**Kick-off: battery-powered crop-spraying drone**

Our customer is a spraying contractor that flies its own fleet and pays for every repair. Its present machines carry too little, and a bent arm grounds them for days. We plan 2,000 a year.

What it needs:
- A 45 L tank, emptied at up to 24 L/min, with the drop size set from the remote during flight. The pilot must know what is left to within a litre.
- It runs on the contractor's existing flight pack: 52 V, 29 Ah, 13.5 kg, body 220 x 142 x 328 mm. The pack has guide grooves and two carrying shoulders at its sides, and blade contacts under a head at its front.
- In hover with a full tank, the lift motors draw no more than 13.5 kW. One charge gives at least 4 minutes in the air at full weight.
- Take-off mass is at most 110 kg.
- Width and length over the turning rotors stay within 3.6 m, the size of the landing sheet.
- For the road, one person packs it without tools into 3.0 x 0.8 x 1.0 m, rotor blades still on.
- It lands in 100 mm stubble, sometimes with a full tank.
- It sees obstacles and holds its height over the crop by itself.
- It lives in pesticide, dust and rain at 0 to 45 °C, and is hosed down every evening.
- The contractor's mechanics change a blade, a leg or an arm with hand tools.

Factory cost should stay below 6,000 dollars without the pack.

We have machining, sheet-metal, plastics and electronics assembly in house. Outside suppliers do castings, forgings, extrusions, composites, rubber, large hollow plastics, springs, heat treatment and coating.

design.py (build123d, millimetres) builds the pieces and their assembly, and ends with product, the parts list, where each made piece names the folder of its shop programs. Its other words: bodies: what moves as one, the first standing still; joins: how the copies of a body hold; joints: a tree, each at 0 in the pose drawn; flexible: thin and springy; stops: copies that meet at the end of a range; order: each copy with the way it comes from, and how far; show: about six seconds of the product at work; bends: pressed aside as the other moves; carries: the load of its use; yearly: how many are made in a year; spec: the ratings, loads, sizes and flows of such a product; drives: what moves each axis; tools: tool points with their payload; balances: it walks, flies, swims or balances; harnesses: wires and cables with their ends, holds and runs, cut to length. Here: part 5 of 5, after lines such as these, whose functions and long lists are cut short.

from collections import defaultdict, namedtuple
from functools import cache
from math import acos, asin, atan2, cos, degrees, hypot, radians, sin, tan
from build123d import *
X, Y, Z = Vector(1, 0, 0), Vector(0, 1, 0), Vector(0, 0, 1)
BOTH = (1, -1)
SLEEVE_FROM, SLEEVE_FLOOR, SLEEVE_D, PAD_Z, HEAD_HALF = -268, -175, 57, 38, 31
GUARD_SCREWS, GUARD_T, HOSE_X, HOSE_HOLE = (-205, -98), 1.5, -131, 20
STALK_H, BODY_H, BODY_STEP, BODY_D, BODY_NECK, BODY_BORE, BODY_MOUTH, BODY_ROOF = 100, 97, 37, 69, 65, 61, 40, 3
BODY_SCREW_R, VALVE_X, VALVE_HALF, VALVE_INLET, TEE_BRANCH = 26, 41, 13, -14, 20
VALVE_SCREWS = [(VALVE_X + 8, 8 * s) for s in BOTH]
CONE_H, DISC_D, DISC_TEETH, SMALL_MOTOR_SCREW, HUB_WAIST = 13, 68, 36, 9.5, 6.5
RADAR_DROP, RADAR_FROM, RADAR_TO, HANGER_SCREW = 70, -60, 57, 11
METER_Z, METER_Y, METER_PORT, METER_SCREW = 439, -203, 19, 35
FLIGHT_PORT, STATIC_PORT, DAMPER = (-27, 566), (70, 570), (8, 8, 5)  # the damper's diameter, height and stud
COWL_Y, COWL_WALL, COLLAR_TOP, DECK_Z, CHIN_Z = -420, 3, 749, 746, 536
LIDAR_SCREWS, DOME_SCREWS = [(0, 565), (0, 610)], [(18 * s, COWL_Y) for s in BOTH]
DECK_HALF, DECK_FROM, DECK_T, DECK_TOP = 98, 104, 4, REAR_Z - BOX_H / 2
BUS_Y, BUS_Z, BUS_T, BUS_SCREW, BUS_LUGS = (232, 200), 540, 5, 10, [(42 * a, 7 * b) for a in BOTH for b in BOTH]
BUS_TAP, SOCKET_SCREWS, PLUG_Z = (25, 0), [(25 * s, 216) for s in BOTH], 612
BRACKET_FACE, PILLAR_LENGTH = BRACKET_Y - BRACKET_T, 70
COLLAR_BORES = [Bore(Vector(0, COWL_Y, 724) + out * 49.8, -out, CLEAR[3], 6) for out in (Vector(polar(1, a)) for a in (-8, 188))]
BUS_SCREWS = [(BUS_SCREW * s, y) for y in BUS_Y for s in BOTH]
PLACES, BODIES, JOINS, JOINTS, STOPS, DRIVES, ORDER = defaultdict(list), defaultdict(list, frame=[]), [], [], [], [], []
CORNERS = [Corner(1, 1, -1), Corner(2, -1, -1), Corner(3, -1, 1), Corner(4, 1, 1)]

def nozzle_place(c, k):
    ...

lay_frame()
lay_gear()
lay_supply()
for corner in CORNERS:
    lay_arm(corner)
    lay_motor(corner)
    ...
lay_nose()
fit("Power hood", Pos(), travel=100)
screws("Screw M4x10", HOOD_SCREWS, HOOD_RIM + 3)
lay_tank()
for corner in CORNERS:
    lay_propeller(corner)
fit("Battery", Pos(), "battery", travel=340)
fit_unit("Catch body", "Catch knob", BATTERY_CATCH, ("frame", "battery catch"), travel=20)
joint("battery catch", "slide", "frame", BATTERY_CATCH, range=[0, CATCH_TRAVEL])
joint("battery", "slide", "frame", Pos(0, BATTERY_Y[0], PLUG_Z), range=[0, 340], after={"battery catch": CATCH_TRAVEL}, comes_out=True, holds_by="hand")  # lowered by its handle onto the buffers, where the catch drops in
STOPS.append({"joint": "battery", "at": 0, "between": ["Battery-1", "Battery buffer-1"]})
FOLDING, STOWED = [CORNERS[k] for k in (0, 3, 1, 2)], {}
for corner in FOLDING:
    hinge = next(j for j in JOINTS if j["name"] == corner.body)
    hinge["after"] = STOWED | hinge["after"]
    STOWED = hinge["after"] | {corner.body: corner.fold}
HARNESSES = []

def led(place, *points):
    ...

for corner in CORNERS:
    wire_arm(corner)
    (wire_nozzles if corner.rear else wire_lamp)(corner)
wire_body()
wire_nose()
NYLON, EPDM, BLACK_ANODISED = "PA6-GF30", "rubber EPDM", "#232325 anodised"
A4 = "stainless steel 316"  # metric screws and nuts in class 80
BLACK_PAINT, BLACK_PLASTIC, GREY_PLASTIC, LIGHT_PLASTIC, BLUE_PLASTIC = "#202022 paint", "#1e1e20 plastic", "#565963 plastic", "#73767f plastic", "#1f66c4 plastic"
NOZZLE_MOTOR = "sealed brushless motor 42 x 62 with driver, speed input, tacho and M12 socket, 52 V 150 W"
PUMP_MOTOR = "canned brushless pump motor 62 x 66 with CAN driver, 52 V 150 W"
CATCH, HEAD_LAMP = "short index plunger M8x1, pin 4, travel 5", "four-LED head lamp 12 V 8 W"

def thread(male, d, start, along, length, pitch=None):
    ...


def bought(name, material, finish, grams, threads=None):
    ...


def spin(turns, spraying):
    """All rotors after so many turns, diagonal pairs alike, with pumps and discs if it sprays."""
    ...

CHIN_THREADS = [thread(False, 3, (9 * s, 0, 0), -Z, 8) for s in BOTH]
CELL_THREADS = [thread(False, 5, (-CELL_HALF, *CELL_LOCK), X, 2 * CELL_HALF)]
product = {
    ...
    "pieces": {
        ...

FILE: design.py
        "Nozzle motor": bought(NOZZLE_MOTOR, "aluminium", BLACK_PAINT, 150, [thread(False, 3, (0, s * SMALL_MOTOR_SCREW, 0), Z, 8) for s in BOTH]),
        "Nozzle rotor": bought(NOZZLE_MOTOR, "stainless steel 316", "blackened steel", 15, [thread(True, 4, (0, 0, -25), Z, 8.2)]),
        "Solenoid valve": bought("solenoid valve 52 V 3 W, normally closed, FKM, push-in 10 and 6", "PA6-GF30", BLACK_PLASTIC, 85, [thread(False, 3, (x - VALVE_X, y, 0), Z, 8) for x, y in VALVE_SCREWS]),
        "Hose tee": bought("push-in tee 10-12-10", "PBT-GF30", BLACK_PLASTIC, 16),
        "Pump motor": bought(PUMP_MOTOR, "aluminium", BLACK_PAINT, 280),
        "Pump rotor": bought(PUMP_MOTOR, "stainless steel 316", "stainless steel", 15, [thread(True, 4, (0, 0, -22.5), Z, 8.2)]),
        "Drain gasket": bought("flat sealing ring 25 x 31 x 1.2", EPDM, "black rubber", 0.4),
        "Filler sieve": bought("tank filler sieve 145 x 50, 30 mesh", "PP", BLACK_PLASTIC, 40),
        "Pump hose R": bought("formed EPDM hose 13 x 17 with two clamp collars, right", EPDM, "black rubber", 25),
        "Pump hose L": bought("formed EPDM hose 13 x 17 with two clamp collars, left", EPDM, "black rubber", 25),
        "Flow meter": bought("two-channel flow meter 2 x 15 L/min, 12 V 1 W, CAN", "PPS-GF40", BLACK_PLASTIC, 160),
        "Closed rivet nut": bought("closed rivet nut M4, sealed", "stainless steel 316", "stainless steel", 2, [thread(False, 4, (0, 0, 1), -Z, 10)]),
        "Closed rivet nut M6": bought("closed rivet nut M6, large flange, sealed", "stainless steel 316", "stainless steel", 5.5, [thread(False, 6, (0, 0, -2), -Z, 11)]),
        "Vent valve": bought("tank breather valve, 12 mm", "PP", BLACK_PLASTIC, 4),
        "Load cell A": bought("beam load cell 50 kg, right hand", "aluminium", BLACK_PAINT, 80, CELL_THREADS),
        "Load cell B": bought("beam load cell 50 kg, left hand", "aluminium", BLACK_PAINT, 80, CELL_THREADS),
        "Dome sensor": bought("scanning lidar in a dome, 12 V 8 W, obstacle list on CAN", "PC", "#9a9ca6 plastic", 270, [thread(False, 4, (*at, DECK_Z), Z, 9) for at in DOME_SCREWS] + [thread(False, 3, b.at + b.along * 3.5, b.along, 8) for b in COLLAR_BORES]),
        "Forward lidar": bought("forward lidar 12 V 10 W, obstacle list on CAN", "aluminium", "#101012 plastic", 450, [thread(False, 4, (x, BRACKET_FACE, z), -Y, 9) for x, z in LIDAR_SCREWS]),
        "Head lamp": bought(HEAD_LAMP, "aluminium", BLACK_PAINT, 50, CHIN_THREADS),
        "Lamp lens": bought(HEAD_LAMP, "PC", "white plastic", 2),
        "Camera": bought("pilot camera with video link, 12 V 4 W, CAN", "aluminium", BLACK_PAINT, 70, CHIN_THREADS),
        "Satellite aerial": bought("helical GNSS aerial, 30 x 42", "PC", BLACK_PLASTIC, 22),
        "Radar": bought("rotating millimetre-wave radar 12 V 10 W, CAN", "PC", BLACK_PLASTIC, 420, [thread(False, 3, (x, HANGER_SCREW * t, 0), X * s, 8) for x, s in ((RADAR_FROM, 1), (RADAR_TO, -1)) for t in BOTH]),
        "Sonar": bought("ultrasonic height sensor 12 V 0.5 W, CAN", "ABS", BLACK_PLASTIC, 25, [thread(False, 3, (18 * s, 0, 0), -Z, 8) for s in BOTH]),
        "Battery": bought("lithium flight battery 14S 52 V 29 Ah, with protection, thermistors, fuse, precharge and power switch", "PC-ABS", "#2c2c2e plastic", 13500),
        "Battery socket": bought("floating six-blade socket 60 V 500 A with terminal block", "PA6-GF30 V0", BLACK_PLASTIC, 340, [thread(False, 6, (*at, BUS_Z), -Z, 10) for at in BUS_SCREWS] + [thread(False, 5, (*at, DECK_TOP), Z, 10) for at in SOCKET_SCREWS]),
        "Pillar": bought("spacing pillar 70 long, M3 hole and thread-forming stud", "aluminium", "aluminium", 5, [thread(True, 3, (0, 0, 0), -Z, 8, -1), thread(False, 3, (0, 0, PILLAR_LENGTH), -Z, 8)]),
        "Static vent": bought("snap-in pressure vent with PTFE membrane, 12 mm", "PA6", BLACK_PLASTIC, 3),
        "Radio aerial": bought("self-adhesive 915 MHz dipole aerial 80 x 10, with coax lead", "FR4", BLACK_PLASTIC, 2),
        "Board damper": bought("damping mount 8 x 8, silicone gel, M3 stud and hole", "silicone", "grey rubber", 1.5, [thread(True, 3, (0, 0, 0), -Z, DAMPER[2]), thread(False, 3, (0, 0, DAMPER[1]), -Z, DAMPER[2])]),
        "Feed fuse": bought("stud-mounted fuse holder M5 with lead, blade fuse 80 V 10 A", "PA6-GF30 V0", BLACK_PLASTIC, 12),
        "Tie bolt M6x150": bought("extra-long socket head bolt M6 x 150, A4-80", "stainless steel 316", "stainless steel", 36, [thread(True, 6, (0, 0, -150), Z, 24)]),
        "Tie bolt M6x160": bought("extra-long socket head bolt M6 x 160, A4-80", "stainless steel 316", "stainless steel", 38, [thread(True, 6, (0, 0, -160), Z, 24)]),
        "Standoff": bought("hexagon standoff M3 x 12, female-female, 5.5 across flats, brass", "brass", "brass", 2.11, [thread(False, 3, (0, 0, 0), Z, 6), thread(False, 3, (0, 0, 12), -Z, 6)]),
        "Grommet 8": bought("rubber grommet 8 mm", EPDM, "black rubber", 1),
        "Grommet 9": bought("rubber sealing grommet 9 mm", EPDM, "black rubber", 0.4),
        "Lid grommet 8": bought("rubber sealing grommet 8 mm, for sheet 1.5", EPDM, "black rubber", 0.3),
        "Lid grommet 6": bought("rubber sealing grommet 6 mm, for sheet 1.5", EPDM, "black rubber", 0.3),
        "Blind grommet 8": bought("rubber blind grommet 8 mm", EPDM, "black rubber", 1),
        "Grommet 12": bought("rubber grommet 12 mm", EPDM, "black rubber", 1),
        "Grommet 20": bought("rubber grommet 20 mm", EPDM, "black rubber", 1),
        "Blind grommet 20": bought("rubber blind grommet 20 mm", EPDM, "black rubber", 1),
        "Cap screw M5x16": {"bought": "ISO4762 M5x16", "material": A4},
        "Cap screw M5x40": {"bought": "ISO4762 M5x40", "material": A4},
        "Cap screw M5x90": {"bought": "ISO4762 M5x90", "material": A4},
        "Cap screw M6x12": {"bought": "ISO4762 M6x12", "material": A4},
        "Cap screw M6x70": {"bought": "ISO4762 M6x70", "material": A4},
        "Cap screw M6x75": {"bought": "ISO4762 M6x75", "material": A4},
        "Cap screw M8x16": {"bought": "ISO4762 M8x16", "material": A4},
        "Lock nut M4": {"bought": "ISO10511 M4", "material": A4},
        "Lock nut M5": {"bought": "ISO7040 M5", "material": A4},
        "Lock nut M6": {"bought": "ISO7040 M6", "material": A4},
        "Lock nut M8": {"bought": "ISO10511 M8", "material": A4},
        "Screw M3x10": {"bought": "ISO7380 M3x10", "material": A4},
        "Screw M3x6": {"bought": "ISO7380 M3x6", "material": A4},
        "Screw M3x8": {"bought": "ISO7380 M3x8", "material": A4},
        "Screw M4x10": {"bought": "ISO7380 M4x10", "material": A4},
        "Screw M4x12": {"bought": "ISO7380 M4x12", "material": A4},
        "Screw M4x35": {"bought": "ISO7380 M4x35", "material": A4},
        "Screw M3x4": {"bought": "ISO7380 M3x4", "material": A4},
        "Screw M3x12": {"bought": "ISO7380 M3x12", "material": A4},
        "Screw M5x20": {"bought": "ISO7380 M5x20", "material": A4},
        "Screw M5x25": {"bought": "ISO7380 M5x25", "material": A4},
        "Screw M5x10": {"bought": "ISO7380 M5x10", "material": A4},
        "Screw M5x12": {"bought": "ISO7380 M5x12", "material": A4},
        "Screw M5x16": {"bought": "ISO7380 M5x16", "material": A4},
        "Screw M5x30": {"bought": "ISO7380 M5x30", "material": A4},
        "Screw M5x45": {"bought": "ISO7380 M5x45", "material": A4},
        "Screw M5x8": {"bought": "ISO7380 M5x8", "material": A4},
        "Tapping screw 2.9x13": {"bought": "TAPPING 2.9x13", "material": A4},
        "Tapping screw 4.2x16": {"bought": "TAPPING 4.2x16", "material": A4},
        "Terminal screw M5x6": {"bought": "ISO7380 M5x6", "material": A4},
        "Terminal screw M5x8": {"bought": "ISO7380 M5x8", "material": A4},
    },
    "bodies": BODIES,
    "joins": JOINS,
    "joints": JOINTS,
    "stops": STOPS,
    "bends": [[f"Clip pad-{2 * k + jaw}", f"{CORNERS[arm].tube}-1"] for k, arm in enumerate((3, 0, 2, 1)) for jaw in (1, 2)],
    "drives": DRIVES,
    "tools": [{"on": "Tank-1", "at": [0, 0, 560], "payload_kg": 45}],
    "balances": True,
    "harnesses": HARNESSES,
    "order": ORDER,
    "show": [
        {"move": spin(1, False), "seconds": 1},
        {"light": True, "seconds": 0.2},
        {"move": spin(6, True), "seconds": 2.5, "steady": True},
        {"move": {key: value + spin(7, False).get(key, 0) for key, value in STOWED.items() if key.startswith(("rotor", "catch"))}, "seconds": 0.8},
        {"move": {key: value for key, value in STOWED.items() if key.startswith(("blade", "lever"))}, "seconds": 0.7},
        *[{"move": {c.body: c.fold}, "seconds": 0.7} for c in FOLDING],
    ],
    "carries": [{"on": ["Tank-1"], "newtons": 450}],
    "spec": {
        "grams": 51000,
        "volts": 52,
        "watts": 13500,
        "loads": [{"on": f"Motor base-{c.n}", "newtons": 600, "way": [0, 0, 1]} for c in CORNERS[::2]],  # a rotor's full lift of 470 N, at 40 N m, and a gust
        "flows": [  # 12 L/min a pump; the spray hoses lead from the meter to the tees
            *[{"of": "water", "bar": 1.5, "in": [0, 0, 560], "out": [s * METER_PORT, METER_Y, METER_Z + 45], "bore": 3} for s in BOTH],
            *[{"of": "water", "bar": 1.5, "in": led(c.motor, (HOSE_X, 0, -PAD_Z))[0], "out": led(nozzle_place(c, k), (VALVE_X, 0, -STALK_H - BODY_H))[0], "bore": 4} for c in CORNERS[2:] for k in (0, 1)],
        ],
    },
}
